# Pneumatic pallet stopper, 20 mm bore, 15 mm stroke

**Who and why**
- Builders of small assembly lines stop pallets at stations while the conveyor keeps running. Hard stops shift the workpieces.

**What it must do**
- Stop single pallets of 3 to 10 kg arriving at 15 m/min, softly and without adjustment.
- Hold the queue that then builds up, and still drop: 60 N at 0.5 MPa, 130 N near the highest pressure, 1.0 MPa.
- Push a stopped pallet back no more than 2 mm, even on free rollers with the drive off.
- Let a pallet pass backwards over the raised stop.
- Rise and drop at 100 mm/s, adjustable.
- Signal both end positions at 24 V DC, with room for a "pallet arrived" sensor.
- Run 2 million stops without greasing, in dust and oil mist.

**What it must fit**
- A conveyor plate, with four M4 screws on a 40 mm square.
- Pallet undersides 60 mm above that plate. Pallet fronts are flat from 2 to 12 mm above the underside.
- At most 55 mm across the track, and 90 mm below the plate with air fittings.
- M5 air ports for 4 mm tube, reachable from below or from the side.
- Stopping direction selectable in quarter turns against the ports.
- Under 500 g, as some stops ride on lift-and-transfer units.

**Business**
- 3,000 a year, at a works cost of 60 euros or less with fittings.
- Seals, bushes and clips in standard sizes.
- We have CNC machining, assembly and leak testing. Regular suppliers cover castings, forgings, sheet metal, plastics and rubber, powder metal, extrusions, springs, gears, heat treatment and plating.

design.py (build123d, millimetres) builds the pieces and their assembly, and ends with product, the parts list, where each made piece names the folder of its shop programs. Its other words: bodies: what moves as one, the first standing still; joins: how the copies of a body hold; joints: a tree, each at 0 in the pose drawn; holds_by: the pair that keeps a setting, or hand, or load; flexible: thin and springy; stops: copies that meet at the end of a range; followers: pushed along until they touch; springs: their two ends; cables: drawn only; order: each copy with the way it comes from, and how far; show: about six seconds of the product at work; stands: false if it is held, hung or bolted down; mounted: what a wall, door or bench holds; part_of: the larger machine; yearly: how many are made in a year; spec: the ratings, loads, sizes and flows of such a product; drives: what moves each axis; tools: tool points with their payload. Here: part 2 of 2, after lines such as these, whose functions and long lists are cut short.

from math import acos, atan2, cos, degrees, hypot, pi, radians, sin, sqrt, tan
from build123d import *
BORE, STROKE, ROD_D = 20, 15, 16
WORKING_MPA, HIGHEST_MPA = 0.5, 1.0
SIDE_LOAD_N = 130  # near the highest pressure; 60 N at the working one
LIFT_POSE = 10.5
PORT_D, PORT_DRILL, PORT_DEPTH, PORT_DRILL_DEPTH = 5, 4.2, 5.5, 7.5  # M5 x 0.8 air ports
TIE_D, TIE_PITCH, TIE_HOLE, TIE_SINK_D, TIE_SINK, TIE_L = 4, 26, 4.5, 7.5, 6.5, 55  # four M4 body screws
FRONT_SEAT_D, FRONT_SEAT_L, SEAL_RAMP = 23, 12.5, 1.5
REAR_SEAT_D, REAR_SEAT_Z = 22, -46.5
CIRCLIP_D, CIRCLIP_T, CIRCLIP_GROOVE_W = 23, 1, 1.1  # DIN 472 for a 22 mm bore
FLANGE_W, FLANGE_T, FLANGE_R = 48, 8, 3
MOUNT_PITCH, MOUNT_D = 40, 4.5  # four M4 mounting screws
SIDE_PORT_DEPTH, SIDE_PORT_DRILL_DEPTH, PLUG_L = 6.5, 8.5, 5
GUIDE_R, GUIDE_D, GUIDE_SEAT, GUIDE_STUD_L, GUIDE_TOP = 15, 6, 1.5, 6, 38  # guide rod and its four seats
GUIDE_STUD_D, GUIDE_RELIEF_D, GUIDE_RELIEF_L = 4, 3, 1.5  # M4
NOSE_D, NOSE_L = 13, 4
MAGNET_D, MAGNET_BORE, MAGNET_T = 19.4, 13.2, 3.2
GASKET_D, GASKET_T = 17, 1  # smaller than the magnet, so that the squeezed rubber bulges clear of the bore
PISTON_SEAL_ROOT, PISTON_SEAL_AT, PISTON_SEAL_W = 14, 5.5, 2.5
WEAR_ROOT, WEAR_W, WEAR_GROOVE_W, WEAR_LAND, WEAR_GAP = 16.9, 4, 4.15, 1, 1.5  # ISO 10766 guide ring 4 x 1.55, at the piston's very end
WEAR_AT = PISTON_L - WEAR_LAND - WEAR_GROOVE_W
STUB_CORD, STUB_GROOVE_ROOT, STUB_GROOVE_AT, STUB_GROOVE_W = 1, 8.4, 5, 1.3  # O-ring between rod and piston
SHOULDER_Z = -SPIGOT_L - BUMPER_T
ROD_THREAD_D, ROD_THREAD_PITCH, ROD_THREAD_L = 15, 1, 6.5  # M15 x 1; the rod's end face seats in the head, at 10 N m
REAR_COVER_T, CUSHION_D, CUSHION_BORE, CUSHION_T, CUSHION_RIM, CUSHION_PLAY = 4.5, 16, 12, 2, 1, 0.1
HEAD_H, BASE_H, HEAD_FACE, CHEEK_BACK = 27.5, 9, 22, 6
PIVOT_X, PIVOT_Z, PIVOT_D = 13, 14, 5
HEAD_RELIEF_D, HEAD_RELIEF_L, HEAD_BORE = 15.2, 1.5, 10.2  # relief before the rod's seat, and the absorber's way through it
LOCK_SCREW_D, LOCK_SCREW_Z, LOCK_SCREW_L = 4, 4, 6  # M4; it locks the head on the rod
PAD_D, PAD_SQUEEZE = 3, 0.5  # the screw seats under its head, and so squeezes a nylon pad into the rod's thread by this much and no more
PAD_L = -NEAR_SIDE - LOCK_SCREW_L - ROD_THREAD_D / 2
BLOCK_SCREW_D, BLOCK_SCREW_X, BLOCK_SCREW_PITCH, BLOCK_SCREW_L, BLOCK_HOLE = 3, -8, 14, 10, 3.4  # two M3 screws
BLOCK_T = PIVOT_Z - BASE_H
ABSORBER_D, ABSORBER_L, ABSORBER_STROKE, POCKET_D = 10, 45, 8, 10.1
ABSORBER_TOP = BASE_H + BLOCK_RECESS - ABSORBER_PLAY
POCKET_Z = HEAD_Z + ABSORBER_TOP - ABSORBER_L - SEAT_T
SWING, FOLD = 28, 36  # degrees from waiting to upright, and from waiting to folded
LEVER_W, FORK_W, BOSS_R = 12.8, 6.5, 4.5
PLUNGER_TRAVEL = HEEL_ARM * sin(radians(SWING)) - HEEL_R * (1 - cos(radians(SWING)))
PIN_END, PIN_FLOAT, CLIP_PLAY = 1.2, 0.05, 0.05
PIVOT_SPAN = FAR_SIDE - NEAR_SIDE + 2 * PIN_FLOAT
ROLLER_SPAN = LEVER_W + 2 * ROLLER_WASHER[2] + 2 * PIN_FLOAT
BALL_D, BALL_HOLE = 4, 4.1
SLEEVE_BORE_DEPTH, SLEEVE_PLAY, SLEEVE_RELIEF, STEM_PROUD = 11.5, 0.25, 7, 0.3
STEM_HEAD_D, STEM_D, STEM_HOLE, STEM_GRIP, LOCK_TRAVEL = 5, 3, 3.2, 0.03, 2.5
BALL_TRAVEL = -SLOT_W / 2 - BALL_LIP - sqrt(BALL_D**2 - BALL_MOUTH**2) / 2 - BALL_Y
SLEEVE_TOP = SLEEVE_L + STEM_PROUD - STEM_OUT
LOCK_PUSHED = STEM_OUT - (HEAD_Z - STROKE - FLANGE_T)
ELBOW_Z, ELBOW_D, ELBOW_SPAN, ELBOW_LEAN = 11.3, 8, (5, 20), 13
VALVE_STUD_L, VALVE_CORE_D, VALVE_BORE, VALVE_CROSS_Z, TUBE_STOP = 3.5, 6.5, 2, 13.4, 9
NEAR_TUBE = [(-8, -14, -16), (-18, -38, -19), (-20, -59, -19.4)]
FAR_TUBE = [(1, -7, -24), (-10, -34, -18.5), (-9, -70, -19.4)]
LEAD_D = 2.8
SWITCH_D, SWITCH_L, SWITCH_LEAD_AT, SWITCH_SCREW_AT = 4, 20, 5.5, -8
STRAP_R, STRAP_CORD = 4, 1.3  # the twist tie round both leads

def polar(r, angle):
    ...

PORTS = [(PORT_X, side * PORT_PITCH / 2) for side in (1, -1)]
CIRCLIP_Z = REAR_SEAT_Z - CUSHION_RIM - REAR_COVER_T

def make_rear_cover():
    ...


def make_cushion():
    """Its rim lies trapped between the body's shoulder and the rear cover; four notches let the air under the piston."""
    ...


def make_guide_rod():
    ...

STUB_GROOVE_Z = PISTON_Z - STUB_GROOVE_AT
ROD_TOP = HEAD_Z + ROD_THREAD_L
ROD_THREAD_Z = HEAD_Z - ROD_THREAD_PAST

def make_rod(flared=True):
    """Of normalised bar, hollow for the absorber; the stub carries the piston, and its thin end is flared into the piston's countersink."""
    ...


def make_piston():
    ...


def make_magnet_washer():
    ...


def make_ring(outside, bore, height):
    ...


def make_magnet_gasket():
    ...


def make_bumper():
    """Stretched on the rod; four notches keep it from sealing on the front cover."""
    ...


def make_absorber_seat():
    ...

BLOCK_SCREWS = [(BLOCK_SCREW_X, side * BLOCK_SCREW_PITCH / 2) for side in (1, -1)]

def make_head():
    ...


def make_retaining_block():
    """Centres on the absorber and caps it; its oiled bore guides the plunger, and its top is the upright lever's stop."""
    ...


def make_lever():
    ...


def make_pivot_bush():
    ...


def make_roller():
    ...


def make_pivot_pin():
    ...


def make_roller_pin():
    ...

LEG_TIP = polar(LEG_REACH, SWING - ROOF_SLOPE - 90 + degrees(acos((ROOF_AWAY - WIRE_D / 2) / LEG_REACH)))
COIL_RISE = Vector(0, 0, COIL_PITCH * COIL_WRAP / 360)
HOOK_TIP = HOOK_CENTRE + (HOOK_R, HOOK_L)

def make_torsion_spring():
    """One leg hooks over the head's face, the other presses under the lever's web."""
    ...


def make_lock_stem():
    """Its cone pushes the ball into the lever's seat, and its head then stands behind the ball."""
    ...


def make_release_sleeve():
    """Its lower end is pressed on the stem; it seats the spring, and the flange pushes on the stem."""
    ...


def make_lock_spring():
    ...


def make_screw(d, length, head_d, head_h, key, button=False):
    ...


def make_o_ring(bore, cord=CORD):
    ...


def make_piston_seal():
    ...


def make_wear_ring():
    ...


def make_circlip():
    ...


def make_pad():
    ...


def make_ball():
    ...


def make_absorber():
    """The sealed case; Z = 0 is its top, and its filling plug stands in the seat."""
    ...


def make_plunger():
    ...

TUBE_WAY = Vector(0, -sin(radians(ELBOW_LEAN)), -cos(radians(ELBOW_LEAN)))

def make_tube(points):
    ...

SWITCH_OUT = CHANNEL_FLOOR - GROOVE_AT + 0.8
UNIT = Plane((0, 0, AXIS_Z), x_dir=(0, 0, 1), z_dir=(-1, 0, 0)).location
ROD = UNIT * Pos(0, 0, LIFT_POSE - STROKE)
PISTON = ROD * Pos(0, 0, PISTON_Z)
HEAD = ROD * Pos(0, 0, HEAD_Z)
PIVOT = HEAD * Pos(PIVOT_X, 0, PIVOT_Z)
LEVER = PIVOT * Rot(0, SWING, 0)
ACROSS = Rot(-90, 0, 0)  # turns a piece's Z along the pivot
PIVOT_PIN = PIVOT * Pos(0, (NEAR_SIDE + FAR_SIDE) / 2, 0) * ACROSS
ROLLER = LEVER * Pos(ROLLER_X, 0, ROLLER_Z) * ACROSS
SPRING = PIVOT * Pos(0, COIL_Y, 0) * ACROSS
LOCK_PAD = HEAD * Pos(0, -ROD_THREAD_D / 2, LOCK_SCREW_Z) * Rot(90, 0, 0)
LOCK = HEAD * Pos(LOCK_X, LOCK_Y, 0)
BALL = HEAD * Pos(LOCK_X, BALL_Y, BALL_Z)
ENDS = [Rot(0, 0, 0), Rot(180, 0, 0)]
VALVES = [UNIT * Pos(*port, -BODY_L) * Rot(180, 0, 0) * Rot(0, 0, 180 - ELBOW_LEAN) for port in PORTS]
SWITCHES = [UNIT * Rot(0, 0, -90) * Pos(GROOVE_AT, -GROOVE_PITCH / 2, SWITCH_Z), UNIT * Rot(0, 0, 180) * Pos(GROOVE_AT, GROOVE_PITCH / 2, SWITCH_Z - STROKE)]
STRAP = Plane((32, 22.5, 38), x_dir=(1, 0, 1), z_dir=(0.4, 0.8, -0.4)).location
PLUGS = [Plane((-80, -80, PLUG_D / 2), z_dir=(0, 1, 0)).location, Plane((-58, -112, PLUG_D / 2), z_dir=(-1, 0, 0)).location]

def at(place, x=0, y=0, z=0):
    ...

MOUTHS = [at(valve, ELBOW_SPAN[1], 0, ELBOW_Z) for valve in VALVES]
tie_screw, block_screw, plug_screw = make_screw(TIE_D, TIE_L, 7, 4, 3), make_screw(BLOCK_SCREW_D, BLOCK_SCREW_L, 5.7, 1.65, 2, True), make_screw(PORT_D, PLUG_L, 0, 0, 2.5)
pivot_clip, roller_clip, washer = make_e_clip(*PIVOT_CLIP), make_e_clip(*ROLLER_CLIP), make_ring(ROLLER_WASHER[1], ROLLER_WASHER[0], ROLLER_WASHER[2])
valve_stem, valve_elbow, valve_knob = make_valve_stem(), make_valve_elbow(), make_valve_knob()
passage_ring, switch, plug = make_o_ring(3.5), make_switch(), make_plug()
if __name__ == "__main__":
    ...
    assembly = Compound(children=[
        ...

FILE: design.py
        *[UNIT * Pos(FLANGE_W / 2, y, FLANGE_T / 2) * Rot(0, 90, 0) * plug_screw for x, y in PORTS],  # Port plug
        UNIT * Pos(0, 0, CIRCLIP_Z) * make_rear_cover(),  # Rear cover-1
        UNIT * Pos(0, 0, CIRCLIP_Z + REAR_COVER_T / 2) * make_o_ring(19.5),  # Rear O-ring-1
        UNIT * Pos(0, 0, REAR_SEAT_Z - CUSHION_RIM) * make_cushion(),  # Cushion-1
        UNIT * Pos(0, 0, CIRCLIP_Z - CIRCLIP_T) * make_circlip(),  # Circlip-1
        UNIT * Pos(-GUIDE_R, 0, FLANGE_T - GUIDE_SEAT) * make_guide_rod(),  # Guide rod-1
        ROD * make_rod(),  # Rod-1
        ROD * Pos(0, 0, SHOULDER_Z) * make_bumper(),  # Bumper-1
        PISTON * make_magnet_washer(),  # Magnet washer-1
        PISTON * Pos(0, 0, -GASKET_T + 0.1) * make_magnet_gasket(),  # Magnet gasket-1
        PISTON * Pos(0, 0, -NOSE_L) * make_ring(MAGNET_D, MAGNET_BORE, MAGNET_T),  # Magnet-1
        ROD * Pos(0, 0, STUB_GROOVE_Z - STUB_GROOVE_W / 2) * make_o_ring(8, STUB_CORD),  # Rod O-ring-1
        PISTON * make_piston(),  # Piston-1
        PISTON * Pos(0, 0, -PISTON_SEAL_AT - PISTON_SEAL_W / 2) * make_piston_seal(),  # Piston seal-1
        PISTON * Pos(0, 0, -WEAR_AT - (WEAR_GROOVE_W + WEAR_W) / 2) * make_wear_ring(),  # Wear ring-1
        HEAD * make_head(),  # Head-1
        LOCK_PAD * make_pad(),  # Thread pad-1
        LOCK_PAD * Pos(0, 0, PAD_L + LOCK_SCREW_L) * make_screw(LOCK_SCREW_D, LOCK_SCREW_L, 7, 4, 3),  # Lock screw-1
        ROD * Pos(0, 0, POCKET_Z) * make_absorber_seat(),  # Absorber seat-1
        HEAD * Pos(0, 0, ABSORBER_TOP) * make_absorber(),  # Absorber-1
        HEAD * Pos(0, 0, PIVOT_Z + PLUNGER_TRAVEL) * make_plunger(),  # Absorber plunger-1
        HEAD * Pos(0, 0, BASE_H) * make_retaining_block(),  # Retaining block-1
        *[HEAD * Pos(*screw, BASE_H + BLOCK_T) * block_screw for screw in BLOCK_SCREWS],  # Block screw
        LEVER * make_lever(),  # Lever-1
        PIVOT * ACROSS * make_pivot_bush(),  # Pivot bush-1
        PIVOT_PIN * make_pivot_pin(),  # Pivot pin-1
        *[PIVOT_PIN * end * Pos(0, 0, (PIVOT_SPAN + CLIP_PLAY) / 2) * Rot(0, 0, 180) * pivot_clip for end in ENDS],  # Pivot clip
        SPRING * make_torsion_spring(),  # Torsion spring-1
        ROLLER * make_roller(),  # Roller-1
        ROLLER * make_roller_pin(),  # Roller pin-1
        *[ROLLER * end * Pos(0, 0, LEVER_W / 2) * washer for end in ENDS],  # Roller washer
        *[ROLLER * end * Pos(0, 0, (ROLLER_SPAN + CLIP_PLAY) / 2) * Rot(0, 0, 180) * roller_clip for end in ENDS],  # Roller clip
        BALL * make_ball(),  # Lock ball-1
        LOCK * make_lock_stem(),  # Lock stem-1
        LOCK * Pos(0, 0, SLEEVE_TOP) * make_release_sleeve(),  # Release sleeve-1
        LOCK * Pos(0, 0, SLEEVE_TOP) * make_lock_spring(),  # Lock spring-1
        *[valve * Rot(0, 0, ELBOW_LEAN) * valve_stem for valve in VALVES],  # Flow control stem
        *[valve * valve_elbow for valve in VALVES],  # Flow control elbow
        *[valve * valve_knob for valve in VALVES],  # Flow control knob
        Pos(*MOUTHS[0]) * make_tube(FAR_TUBE),  # Retract tube-1
        Pos(*MOUTHS[1]) * make_tube(NEAR_TUBE),  # Extend tube-1
        *[place * switch for place in SWITCHES],  # Switch
        *[place * plug for place in PLUGS],  # Switch plug
    ])

OUT, BACK, UP, NEAR, FAR = [-1, 0, 0], [1, 0, 0], [0, 0, 1], [0, -1, 0], [0, 1, 0]
PULL_AREA = pi / 4 * (BORE**2 - ROD_D**2)
ABSORBER = "shock absorber 10 x 45, stroke 8, fixed rate, 1.5 J, flat-ended plunger, with return spring 6 N"
FLOW_CONTROL = "meter-out flow control valve M5, push-lock knob, push-in elbow for 4 mm tube, 1 MPa"


def made(folder, material, finish, **more):
    return {"folder": folder, "material": material, "finish": finish, **more}


def thread(male, d, pitch, start, end):
    return {"male": male, "d": d, "pitch": pitch, "from": list(start), "to": list(end)}


def run(body, *points):
    return [[body, list(point)] for point in points]


product = {
    "name": "Pneumatic pallet stopper, bore 20, stroke 15, with shock absorber and lever lock",
    "yearly": 3000,
    "pieces": {
        "Front cover": made("front_cover", "aluminium 6061-T6", "#101014 metal"),
        "Body": made("body", "aluminium 6063-T6", "aluminium"),
        "Rear cover": made("rear_cover", "aluminium 6061-T6", "aluminium"),
        "Cushion": made("cushion", "acetal (POM)", "white plastic"),
        "Guide rod": made("guide_rod", "hardened shaft steel", "chrome", threads=[thread(True, GUIDE_STUD_D, 0.7, (0, 0, -GUIDE_STUD_L), (0, 0, -GUIDE_RELIEF_L))]),
        "Rod": made("rod", "steel C45", "chrome", set=True, threads=[thread(True, ROD_THREAD_D, ROD_THREAD_PITCH, (0, 0, ROD_THREAD_Z), (0, 0, ROD_TOP))]),
        "Bumper": made("bumper", "TPU", "#c9a24a plastic"),
        "Magnet washer": made("magnet_washer", "aluminium 6061-T6", "aluminium"),
        "Magnet gasket": made("magnet_gasket", "rubber NBR", "black rubber"),
        "Piston": made("piston", "aluminium 6061-T6", "aluminium"),
        "Head": made("head", "ductile iron", "blackened steel", threads=[thread(False, ROD_THREAD_D, ROD_THREAD_PITCH, (0, 0, 0), (0, 0, ROD_THREAD_L - HEAD_RELIEF_L))]),
        "Absorber seat": made("absorber_seat", "acetal (POM)", "white plastic"),
        "Retaining block": made("retaining_block", "sintered steel", "blackened steel"),
        "Lever": made("lever", "alloy steel 42CrMo4", "blackened steel"),
        "Pivot bush": made("pivot_bush", "phosphor bronze", "#b9bcc0 metal"),
        "Pivot pin": made("pivot_pin", "hardened shaft steel", "steel"),
        "Torsion spring": made("torsion_spring", "spring steel", "steel", flexible=True),
        "Roller": made("roller", "steel C45", "blackened steel"),
        "Roller pin": made("roller_pin", "hardened shaft steel", "steel"),
        "Lock stem": made("lock_stem", "bolt steel 23MnB4", "blackened steel"),
        "Release sleeve": made("release_sleeve", "free-cutting steel 11SMnPb30", "blackened steel"),
        "Lock spring": made("lock_spring", "spring steel", "steel"),
        # The rod's thread, body screws, lock screw, block screws and the guide rod's stud are set in thread-locking fluid.
        # Bore, seals, bushes, wear ring, pins, heel, guide notch, lock stem, ball and the ball's track are greased for life (lithium soap, NLGI 2).
        "Body screw": {"bought": f"ISO4762 M4x{TIE_L}"},
        "Lock screw": {"bought": f"ISO4762 M4x{LOCK_SCREW_L}"},
        "Thread pad": {"bought": f"nylon thread-locking plug {PAD_D} x {PAD_L + PAD_SQUEEZE}", "material": "PA6", "finish": "white plastic", "grams": 0.03},  # drawn as squeezed
        "Block screw": {"bought": f"ISO7380 M3x{BLOCK_SCREW_L}"},
        "Port plug": {"bought": f"ISO4026 M5x{PLUG_L}", "finish": "zinc steel"},  # set in thread sealant
        "Pivot clip": {"bought": "DIN6799 4", "finish": "zinc steel", "flexible": True},
        "Roller clip": {"bought": "DIN6799 3.2", "finish": "zinc steel", "flexible": True},
        "Roller washer": {"bought": "shim ring DIN 988 4 x 8 x 0.3", "material": "spring steel", "finish": "steel", "grams": 0.1},
        "Lock ball": {"bought": f"BALL {BALL_D}"},
        "Front O-ring": {"bought": "ORING 20.5x1.5", "material": "rubber NBR"},
        "Rear O-ring": {"bought": "ORING 19.5x1.5", "material": "rubber NBR"},
        "Passage O-ring": {"bought": "ORING 3.5x1.5", "material": "rubber NBR"},
        "Rod O-ring": {"bought": "ORING 8x1", "material": "rubber NBR"},
        "Wear ring": {"bought": "slit piston guide ring ISO 10766 20 x 16.9 x 4, bronze-filled PTFE", "material": "PTFE", "finish": "brown plastic", "flexible": True, "grams": 1},
        "Circlip": {"bought": "internal circlip DIN 472 22 x 1", "material": "spring steel", "finish": "blackened steel", "flexible": True, "grams": 1},
        "Rod bush": {"bought": "wrapped plain bush 16 x 18 x 10, PTFE on bronze", "material": "phosphor bronze", "finish": "bronze", "grams": 4},
        "Rod seal": {"bought": "pneumatic rod seal and wiper 16 x 22 x 3.2 / 4.5", "material": "rubber NBR", "finish": "black rubber", "grams": 0.7},
        "Piston seal": {"bought": "pneumatic piston seal 20 x 14 x 2.2", "material": "rubber NBR", "finish": "black rubber", "grams": 0.4},
        "Magnet": {"bought": "plastic-bonded ring magnet 19.4 x 13.2 x 3.2, axial", "material": "ferrite", "finish": "dark grey plastic", "grams": 2},
        "Absorber": {"bought": ABSORBER, "material": "steel", "finish": "nickel", "grams": 16},
        "Absorber plunger": {"bought": ABSORBER, "material": "hardened steel", "finish": "chrome", "grams": 2},
        "Flow control stem": {"bought": FLOW_CONTROL, "material": "brass", "finish": "#77726c metal", "grams": 5, "threads": [thread(True, PORT_D, 0.8, (0, 0, 0), (0, 0, -VALVE_STUD_L))]},
        "Flow control elbow": {"bought": FLOW_CONTROL, "material": "PBT", "finish": "white plastic", "grams": 1.5},
        "Flow control knob": {"bought": FLOW_CONTROL, "material": "acetal (POM)", "finish": "light grey plastic", "grams": 0.5},
        "Retract tube": {"bought": "polyurethane air tube 4 x 2.5, 95 long", "material": "TPU", "finish": "black plastic", "flexible": True, "grams": 0.9},
        "Extend tube": {"bought": "polyurethane air tube 4 x 2.5, 80 long", "material": "TPU", "finish": "black plastic", "flexible": True, "grams": 0.8},
        "Switch": {"bought": "reed switch for a 4 mm round groove with clamp screw, 2-wire, 24 V 40 mA", "material": "PBT", "finish": "dark grey plastic", "grams": 1},
        "Switch plug": {"bought": "M8 3-pin cable plug, 24 V 3 A", "material": "PA6", "finish": "dark grey plastic", "grams": 5},
    },
    "bodies": {
        "frame": ["Front cover-1", "Body-1"],
        "rod": ["Rod-1", "Bumper-1", "Magnet washer-1", "Magnet gasket-1", "Magnet-1", "Rod O-ring-1", "Piston-1", "Piston seal-1", "Wear ring-1", "Head-1", "Thread pad-1", "Lock screw-1",
                "Absorber seat-1", "Absorber-1", "Retaining block-1", "Block screw-1", "Block screw-2", "Pivot pin-1", "Pivot clip-1", "Pivot clip-2",
                "Torsion spring-1", "Lock spring-1"],
        "lever": ["Lever-1", "Pivot bush-1", "Roller pin-1", "Roller washer-1", "Roller washer-2", "Roller clip-1", "Roller clip-2"],
        "roller": ["Roller-1"],
        "plunger": ["Absorber plunger-1"],
        "ball": ["Lock ball-1"],
        "release pin": ["Lock stem-1", "Release sleeve-1"],
    },
    "joins": [
        ["Rod bush-1", "Front cover-1", "press"], ["Circlip-1", "Body-1", "snap"],
        ["Rod-1", "Piston-1", "stake"], ["Bumper-1", "Rod-1", "press"], ["Wear ring-1", "Piston-1", "snap"],
        ["Lock stem-1", "Release sleeve-1", "press"], ["Pivot bush-1", "Lever-1", "press"],
        *[[f"{pin} clip-{k}", f"{pin} pin-1", "snap"] for pin in ("Pivot", "Roller") for k in (1, 2)],
        ["Retract tube-1", "Flow control elbow-1", "clamp"], ["Extend tube-1", "Flow control elbow-2", "clamp"],  # gripped by push-in collets
        # Each flow control is sold as one: its elbow swivels, and its knob turns the needle and locks when pushed
        *[[f"Flow control {part}-{k}", f"Flow control stem-{k}", "press"] for part in ("elbow", "knob") for k in (1, 2)],
        ["Switch-1", "Body-1", "clamp"], ["Switch-2", "Body-1", "clamp"],  # each jacks itself in its groove by its own screw
    ],
    "joints": [
        {"name": "lift", "type": "slide", "on": "frame", "moves": "rod", "at": at(UNIT), "axis": OUT, "range": [-LIFT_POSE, STROKE - LIFT_POSE]},
        {"name": "lever", "type": "hinge", "on": "rod", "moves": "lever", "at": at(PIVOT), "axis": NEAR, "range": [-FOLD, SWING], "holds_by": "load"},  # it waits sprung against the plunger
        {"name": "roller", "type": "hinge", "on": "lever", "moves": "roller", "at": at(ROLLER), "axis": NEAR},
        {"name": "absorber", "type": "slide", "on": "rod", "moves": "plunger", "at": at(HEAD, z=PIVOT_Z), "axis": BACK, "range": [0, ABSORBER_STROKE]},
        {"name": "ball", "type": "slide", "on": "rod", "moves": "ball", "at": at(BALL), "axis": FAR, "range": [0, BALL_TRAVEL]},
        {"name": "lock", "type": "slide", "on": "rod", "moves": "release pin", "at": at(LOCK), "axis": BACK, "range": [-LOCK_PUSHED, LOCK_TRAVEL]},
    ],
    "stops": [
        {"joint": "lift", "at": STROKE - LIFT_POSE, "between": ["Bumper-1", "Front cover-1"]},
        {"joint": "lift", "at": -LIFT_POSE, "between": ["Piston-1", "Cushion-1"]},
        {"joint": "lever", "at": SWING, "between": ["Lever-1", "Retaining block-1"]},
        {"joint": "lever", "at": -FOLD, "between": ["Lever-1", "Head-1"]},
    ],
    "followers": [
        {"joint": "absorber", "between": ["Absorber plunger-1", "Lever-1"], "toward": -1},
        {"joint": "ball", "between": ["Lock ball-1", "Lever-1", "Head-1"], "toward": 1},
        {"joint": "lock", "between": ["Lock stem-1", "Lock ball-1", "Front cover-1"], "toward": 1},
    ],
    "springs": [
        {"copy": "Torsion spring-1", "from": ["rod", at(SPRING, *HOOK_TIP)], "to": ["lever", at(SPRING, *(LEG_TIP + COIL_RISE))]},
        {"copy": "Lock spring-1", "from": ["release pin", at(LOCK, z=SLEEVE_TOP)], "to": ["rod", at(LOCK, z=SLEEVE_BORE_DEPTH)]},
    ],
    # Rated by the inward pull, which releases the pallet: 57 N at 0.5 MPa and 113 N at 1 MPa. The outward push is 157 and 314 N.
    "drives": [{"joint": "lift", "by": ["Body-1", "Piston-1"], "rated": round(PULL_AREA * WORKING_MPA), "peak": round(PULL_AREA * HIGHEST_MPA), "speed": 100, "brake": False}],
    "tools": [{"on": "Roller-1", "at": at(ROLLER), "payload_kg": 10}],  # the pallet that it stops; the conveyor bears its weight
    # Supply: air at 0.15 to 1 MPa from a 5/2 valve outside, through the two tubes; the valve's rest position raises the stop.
    # The only rail is the controller's 24 V DC, 40 mA at most for each input. Switch-1 (rod out) and Switch-2 (rod in) each
    # have a two-core lead to an M8 plug. The leads are wound round body and rod for storage, and are unwound before use;
    "cables": [
        {"d": LEAD_D, "finish": "light grey plastic", "through": [
            ["frame", at(SWITCHES[0], SWITCH_OUT, 0, SWITCH_LEAD_AT), NEAR],
            *run("frame", (11.5, -24.5, 21.5), (11, -21, 40.5), (12, -11, 47), (14, -3, 48.5), (18.5, 9, 48), (25, 16, 43), at(STRAP, -LEAD_D / 2),
                 (30, 28.5, 28.5), (24, 26.5, 20), (13, 22.5, 17), (2.5, 25.5, 18.5), (-6.5, 27, 25.5), (-11.5, 19, 34), (-10, 7, 41),
                 (-9.5, -7.5, 40), (-10.5, -11, 20.5), (-9.5, 5.5, 14.5), (-11, 12.5, 25.5), (-12.5, 1.5, 34.5)),
            *run("rod", (-20, -12.5, 24.5), (-24, -19.5, 19)),
            *run("frame", (-26.5, -32.5, 21.5), (-31, -42, 21.5), (-39.5, -50.5, 9), (-43, -66, 7), (-49, -77.5, 6), (-57.5, -85.5, 2), (-69, -91, 2.5)),
            ["frame", at(PLUGS[0]), FAR]]},
        {"d": LEAD_D, "finish": "light grey plastic", "through": [
            ["frame", at(SWITCHES[1], SWITCH_OUT, 0, SWITCH_LEAD_AT), [0, 0, -1]],
            *run("frame", (26, -11, 2), (25.5, -20, 4.5), (25.5, -23.5, 15), (24, -22, 32.5), (24, -18.5, 41.5), (24, -12.5, 48), (25, -1.5, 50.5),
                 (28.5, 13, 45.5), at(STRAP, LEAD_D / 2), (29.5, 30, 36.5), (21.5, 32.5, 30), (20.5, 31, 18.5), (18.5, 25, 8.5), (6, 24, 3),
                 (-8, 27, 7), (-16, 16.5, 18.5), (-15, 15, 28)),
            *run("rod", (-20.5, 3, 39), (-20, -6, 37.5), (-23, -8.5, 19.5), (-22.5, 0, 14.5), (-21.5, 9.5, 21.5), (-20.5, 0.5, 36), (-23, -9.5, 34.5),
                 (-22, -17, 31), (-26.5, -25, 25.5)),
            *run("frame", (-35.5, -39, 11.5), (-41.5, -48.5, 13.5), (-46.5, -56.5, 9), (-46.5, -68.5, 2.5), (-45.5, -85.5, 2), (-45.5, -101, 2.5)),
            ["frame", at(PLUGS[1]), OUT]]},
        {"d": STRAP_CORD, "finish": "black plastic", "through": run("frame", *[at(STRAP, *tuple(polar(STRAP_R, 45 * k))[:2], (k - 7) / 8 * STRAP_CORD) for k in range(15)])},
    ],
    "order": [
        {"put": ["Front cover-1"]},
        {"put": ["Rod bush-1"], "from": OUT, "travel": 20},
        {"put": ["Rod seal-1"], "from": OUT, "travel": 10},
        {"put": ["Front O-ring-1"], "from": BACK, "travel": 10},
        {"group": "piston rod", "steps": [
            {"put": ["Rod-1"]},
            {"put": ["Bumper-1"], "from": BACK, "travel": 22},
            {"put": ["Magnet washer-1"], "from": BACK, "travel": 20},
            {"put": ["Rod O-ring-1"], "from": BACK, "travel": 12},
            {"put": ["Magnet gasket-1"], "from": BACK, "travel": 18},
            {"put": ["Magnet-1"], "from": BACK, "travel": 18},
            {"put": ["Piston-1"], "from": BACK, "travel": 18},
            {"put": ["Piston seal-1"], "from": BACK, "travel": 15},
            {"put": ["Wear ring-1"], "from": BACK, "travel": 10}]},
        {"put": ["@piston rod"], "from": BACK, "travel": 55},
        {"group": "barrel", "steps": [
            {"put": ["Body-1"]},
            {"put": ["Passage O-ring-1", "Passage O-ring-2"], "from": OUT, "travel": 5}]},
        {"put": ["@barrel"], "from": BACK, "travel": 45},
        {"put": [f"Body screw-{k}" for k in (1, 2, 3, 4)], "from": BACK, "travel": 65},
        {"put": ["Cushion-1"], "from": BACK, "travel": 12},
        {"group": "rear end", "steps": [
            {"put": ["Rear cover-1"]},
            {"put": ["Rear O-ring-1"], "from": BACK, "travel": 5}]},
        {"put": ["@rear end"], "from": BACK, "travel": 12},
        {"put": ["Circlip-1"], "from": BACK, "travel": 8},
        {"put": ["Port plug-1", "Port plug-2"], "from": UP, "travel": 8},
        {"group": "head", "steps": [
            {"put": ["Head-1"]},
            {"put": ["Lock ball-1"], "from": NEAR, "travel": 14},
            {"put": ["Lock stem-1"], "from": OUT, "travel": 32},
            {"put": ["Lock spring-1"], "from": BACK, "travel": 15},
            {"put": ["Release sleeve-1"], "from": BACK, "travel": 10}]},
        {"put": ["@head"], "from": OUT, "travel": 22},
        {"put": ["Thread pad-1"], "from": NEAR, "travel": 14},
        {"put": ["Lock screw-1"], "from": NEAR, "travel": 14},
        {"put": ["Guide rod-1"], "from": OUT, "travel": 55},
        {"put": ["Absorber seat-1"], "from": OUT, "travel": 70},
        {"put": ["Absorber-1", "Absorber plunger-1"], "from": OUT, "travel": 70},
        {"put": ["Retaining block-1"], "from": OUT, "travel": 22},
        {"put": ["Block screw-1", "Block screw-2"], "from": OUT, "travel": 25},
        {"group": "roller lever", "steps": [
            {"put": ["Lever-1"]},
            {"put": ["Roller-1"], "from": UP, "travel": 15},
            {"put": ["Roller pin-1"], "from": NEAR, "travel": 22},
            {"put": ["Roller washer-1"], "from": FAR, "travel": 6},
            {"put": ["Roller washer-2"], "from": NEAR, "travel": 6},
            {"put": ["Roller clip-1", "Roller clip-2"], "from": [sin(radians(SWING)), 0, cos(radians(SWING))], "travel": 10},
            {"put": ["Torsion spring-1"], "from": BACK, "travel": 15},
            {"put": ["Pivot bush-1"], "from": NEAR, "travel": 15}]},
        {"put": ["@roller lever"], "from": OUT, "travel": 25},
        {"put": ["Pivot pin-1"], "from": NEAR, "travel": 35},
        {"put": ["Pivot clip-1", "Pivot clip-2"], "from": UP, "travel": 15},
        *[{"put": [f"Flow control {part}-{k}" for part in ("stem", "elbow", "knob")], "from": BACK, "travel": 10} for k in (1, 2)],
        {"put": ["Retract tube-1"], "from": list(TUBE_WAY), "travel": 14},
        {"put": ["Extend tube-1"], "from": list(TUBE_WAY), "travel": 14},
        {"put": ["Switch-1", "Switch-2"], "from": BACK, "travel": 50},
        {"put": ["Switch plug-1", "Switch plug-2"], "from": UP, "travel": 20},
    ],
    "show": [
        {"move": {"lift": STROKE - LIFT_POSE}, "seconds": 0.6},
        {"move": {"lever": SWING, "roller": 40}, "seconds": 1.4},
        {"move": {"lift": -LIFT_POSE, "roller": 180}, "seconds": 1.2},
        {"move": {"lever": 0, "roller": 400}, "seconds": 0.8},
        {"move": {"lift": STROKE - LIFT_POSE, "lever": -FOLD, "roller": 720}, "seconds": 1.2},
        {"move": {"lever": 0, "lift": 0}, "seconds": 0.8},
    ],
    "stands": False,
    "mounted": ["Front cover-1"],
    "part_of": "pallet conveyor",
    "spec": {
        "grams": 380,
        "volts": 24,
        "mates": [["Front cover-1", f"holes {MOUNT_PITCH}"], ["Body-1", "M5"]],
        "loads": [{"on": "Roller-1", "newtons": SIDE_LOAD_N, "way": [0, 0, -1]}, {"in": "Body-1", "bar": 10 * HIGHEST_MPA}],
        "flows": [
            {"of": "air", "bar": 10 * HIGHEST_MPA, "in": at(VALVES[1], TUBE_STOP + 1, 0, ELBOW_Z), "out": at(UNIT, z=REAR_SEAT_Z + CUSHION_T), "bore": 1.5},
            {"of": "air", "bar": 10 * HIGHEST_MPA, "in": at(VALVES[0], TUBE_STOP + 1, 0, ELBOW_Z), "out": at(UNIT, y=(BORE + ROD_D) / 4, z=-FRONT_SEAT_L), "bore": 1.5},
        ],
    },
}
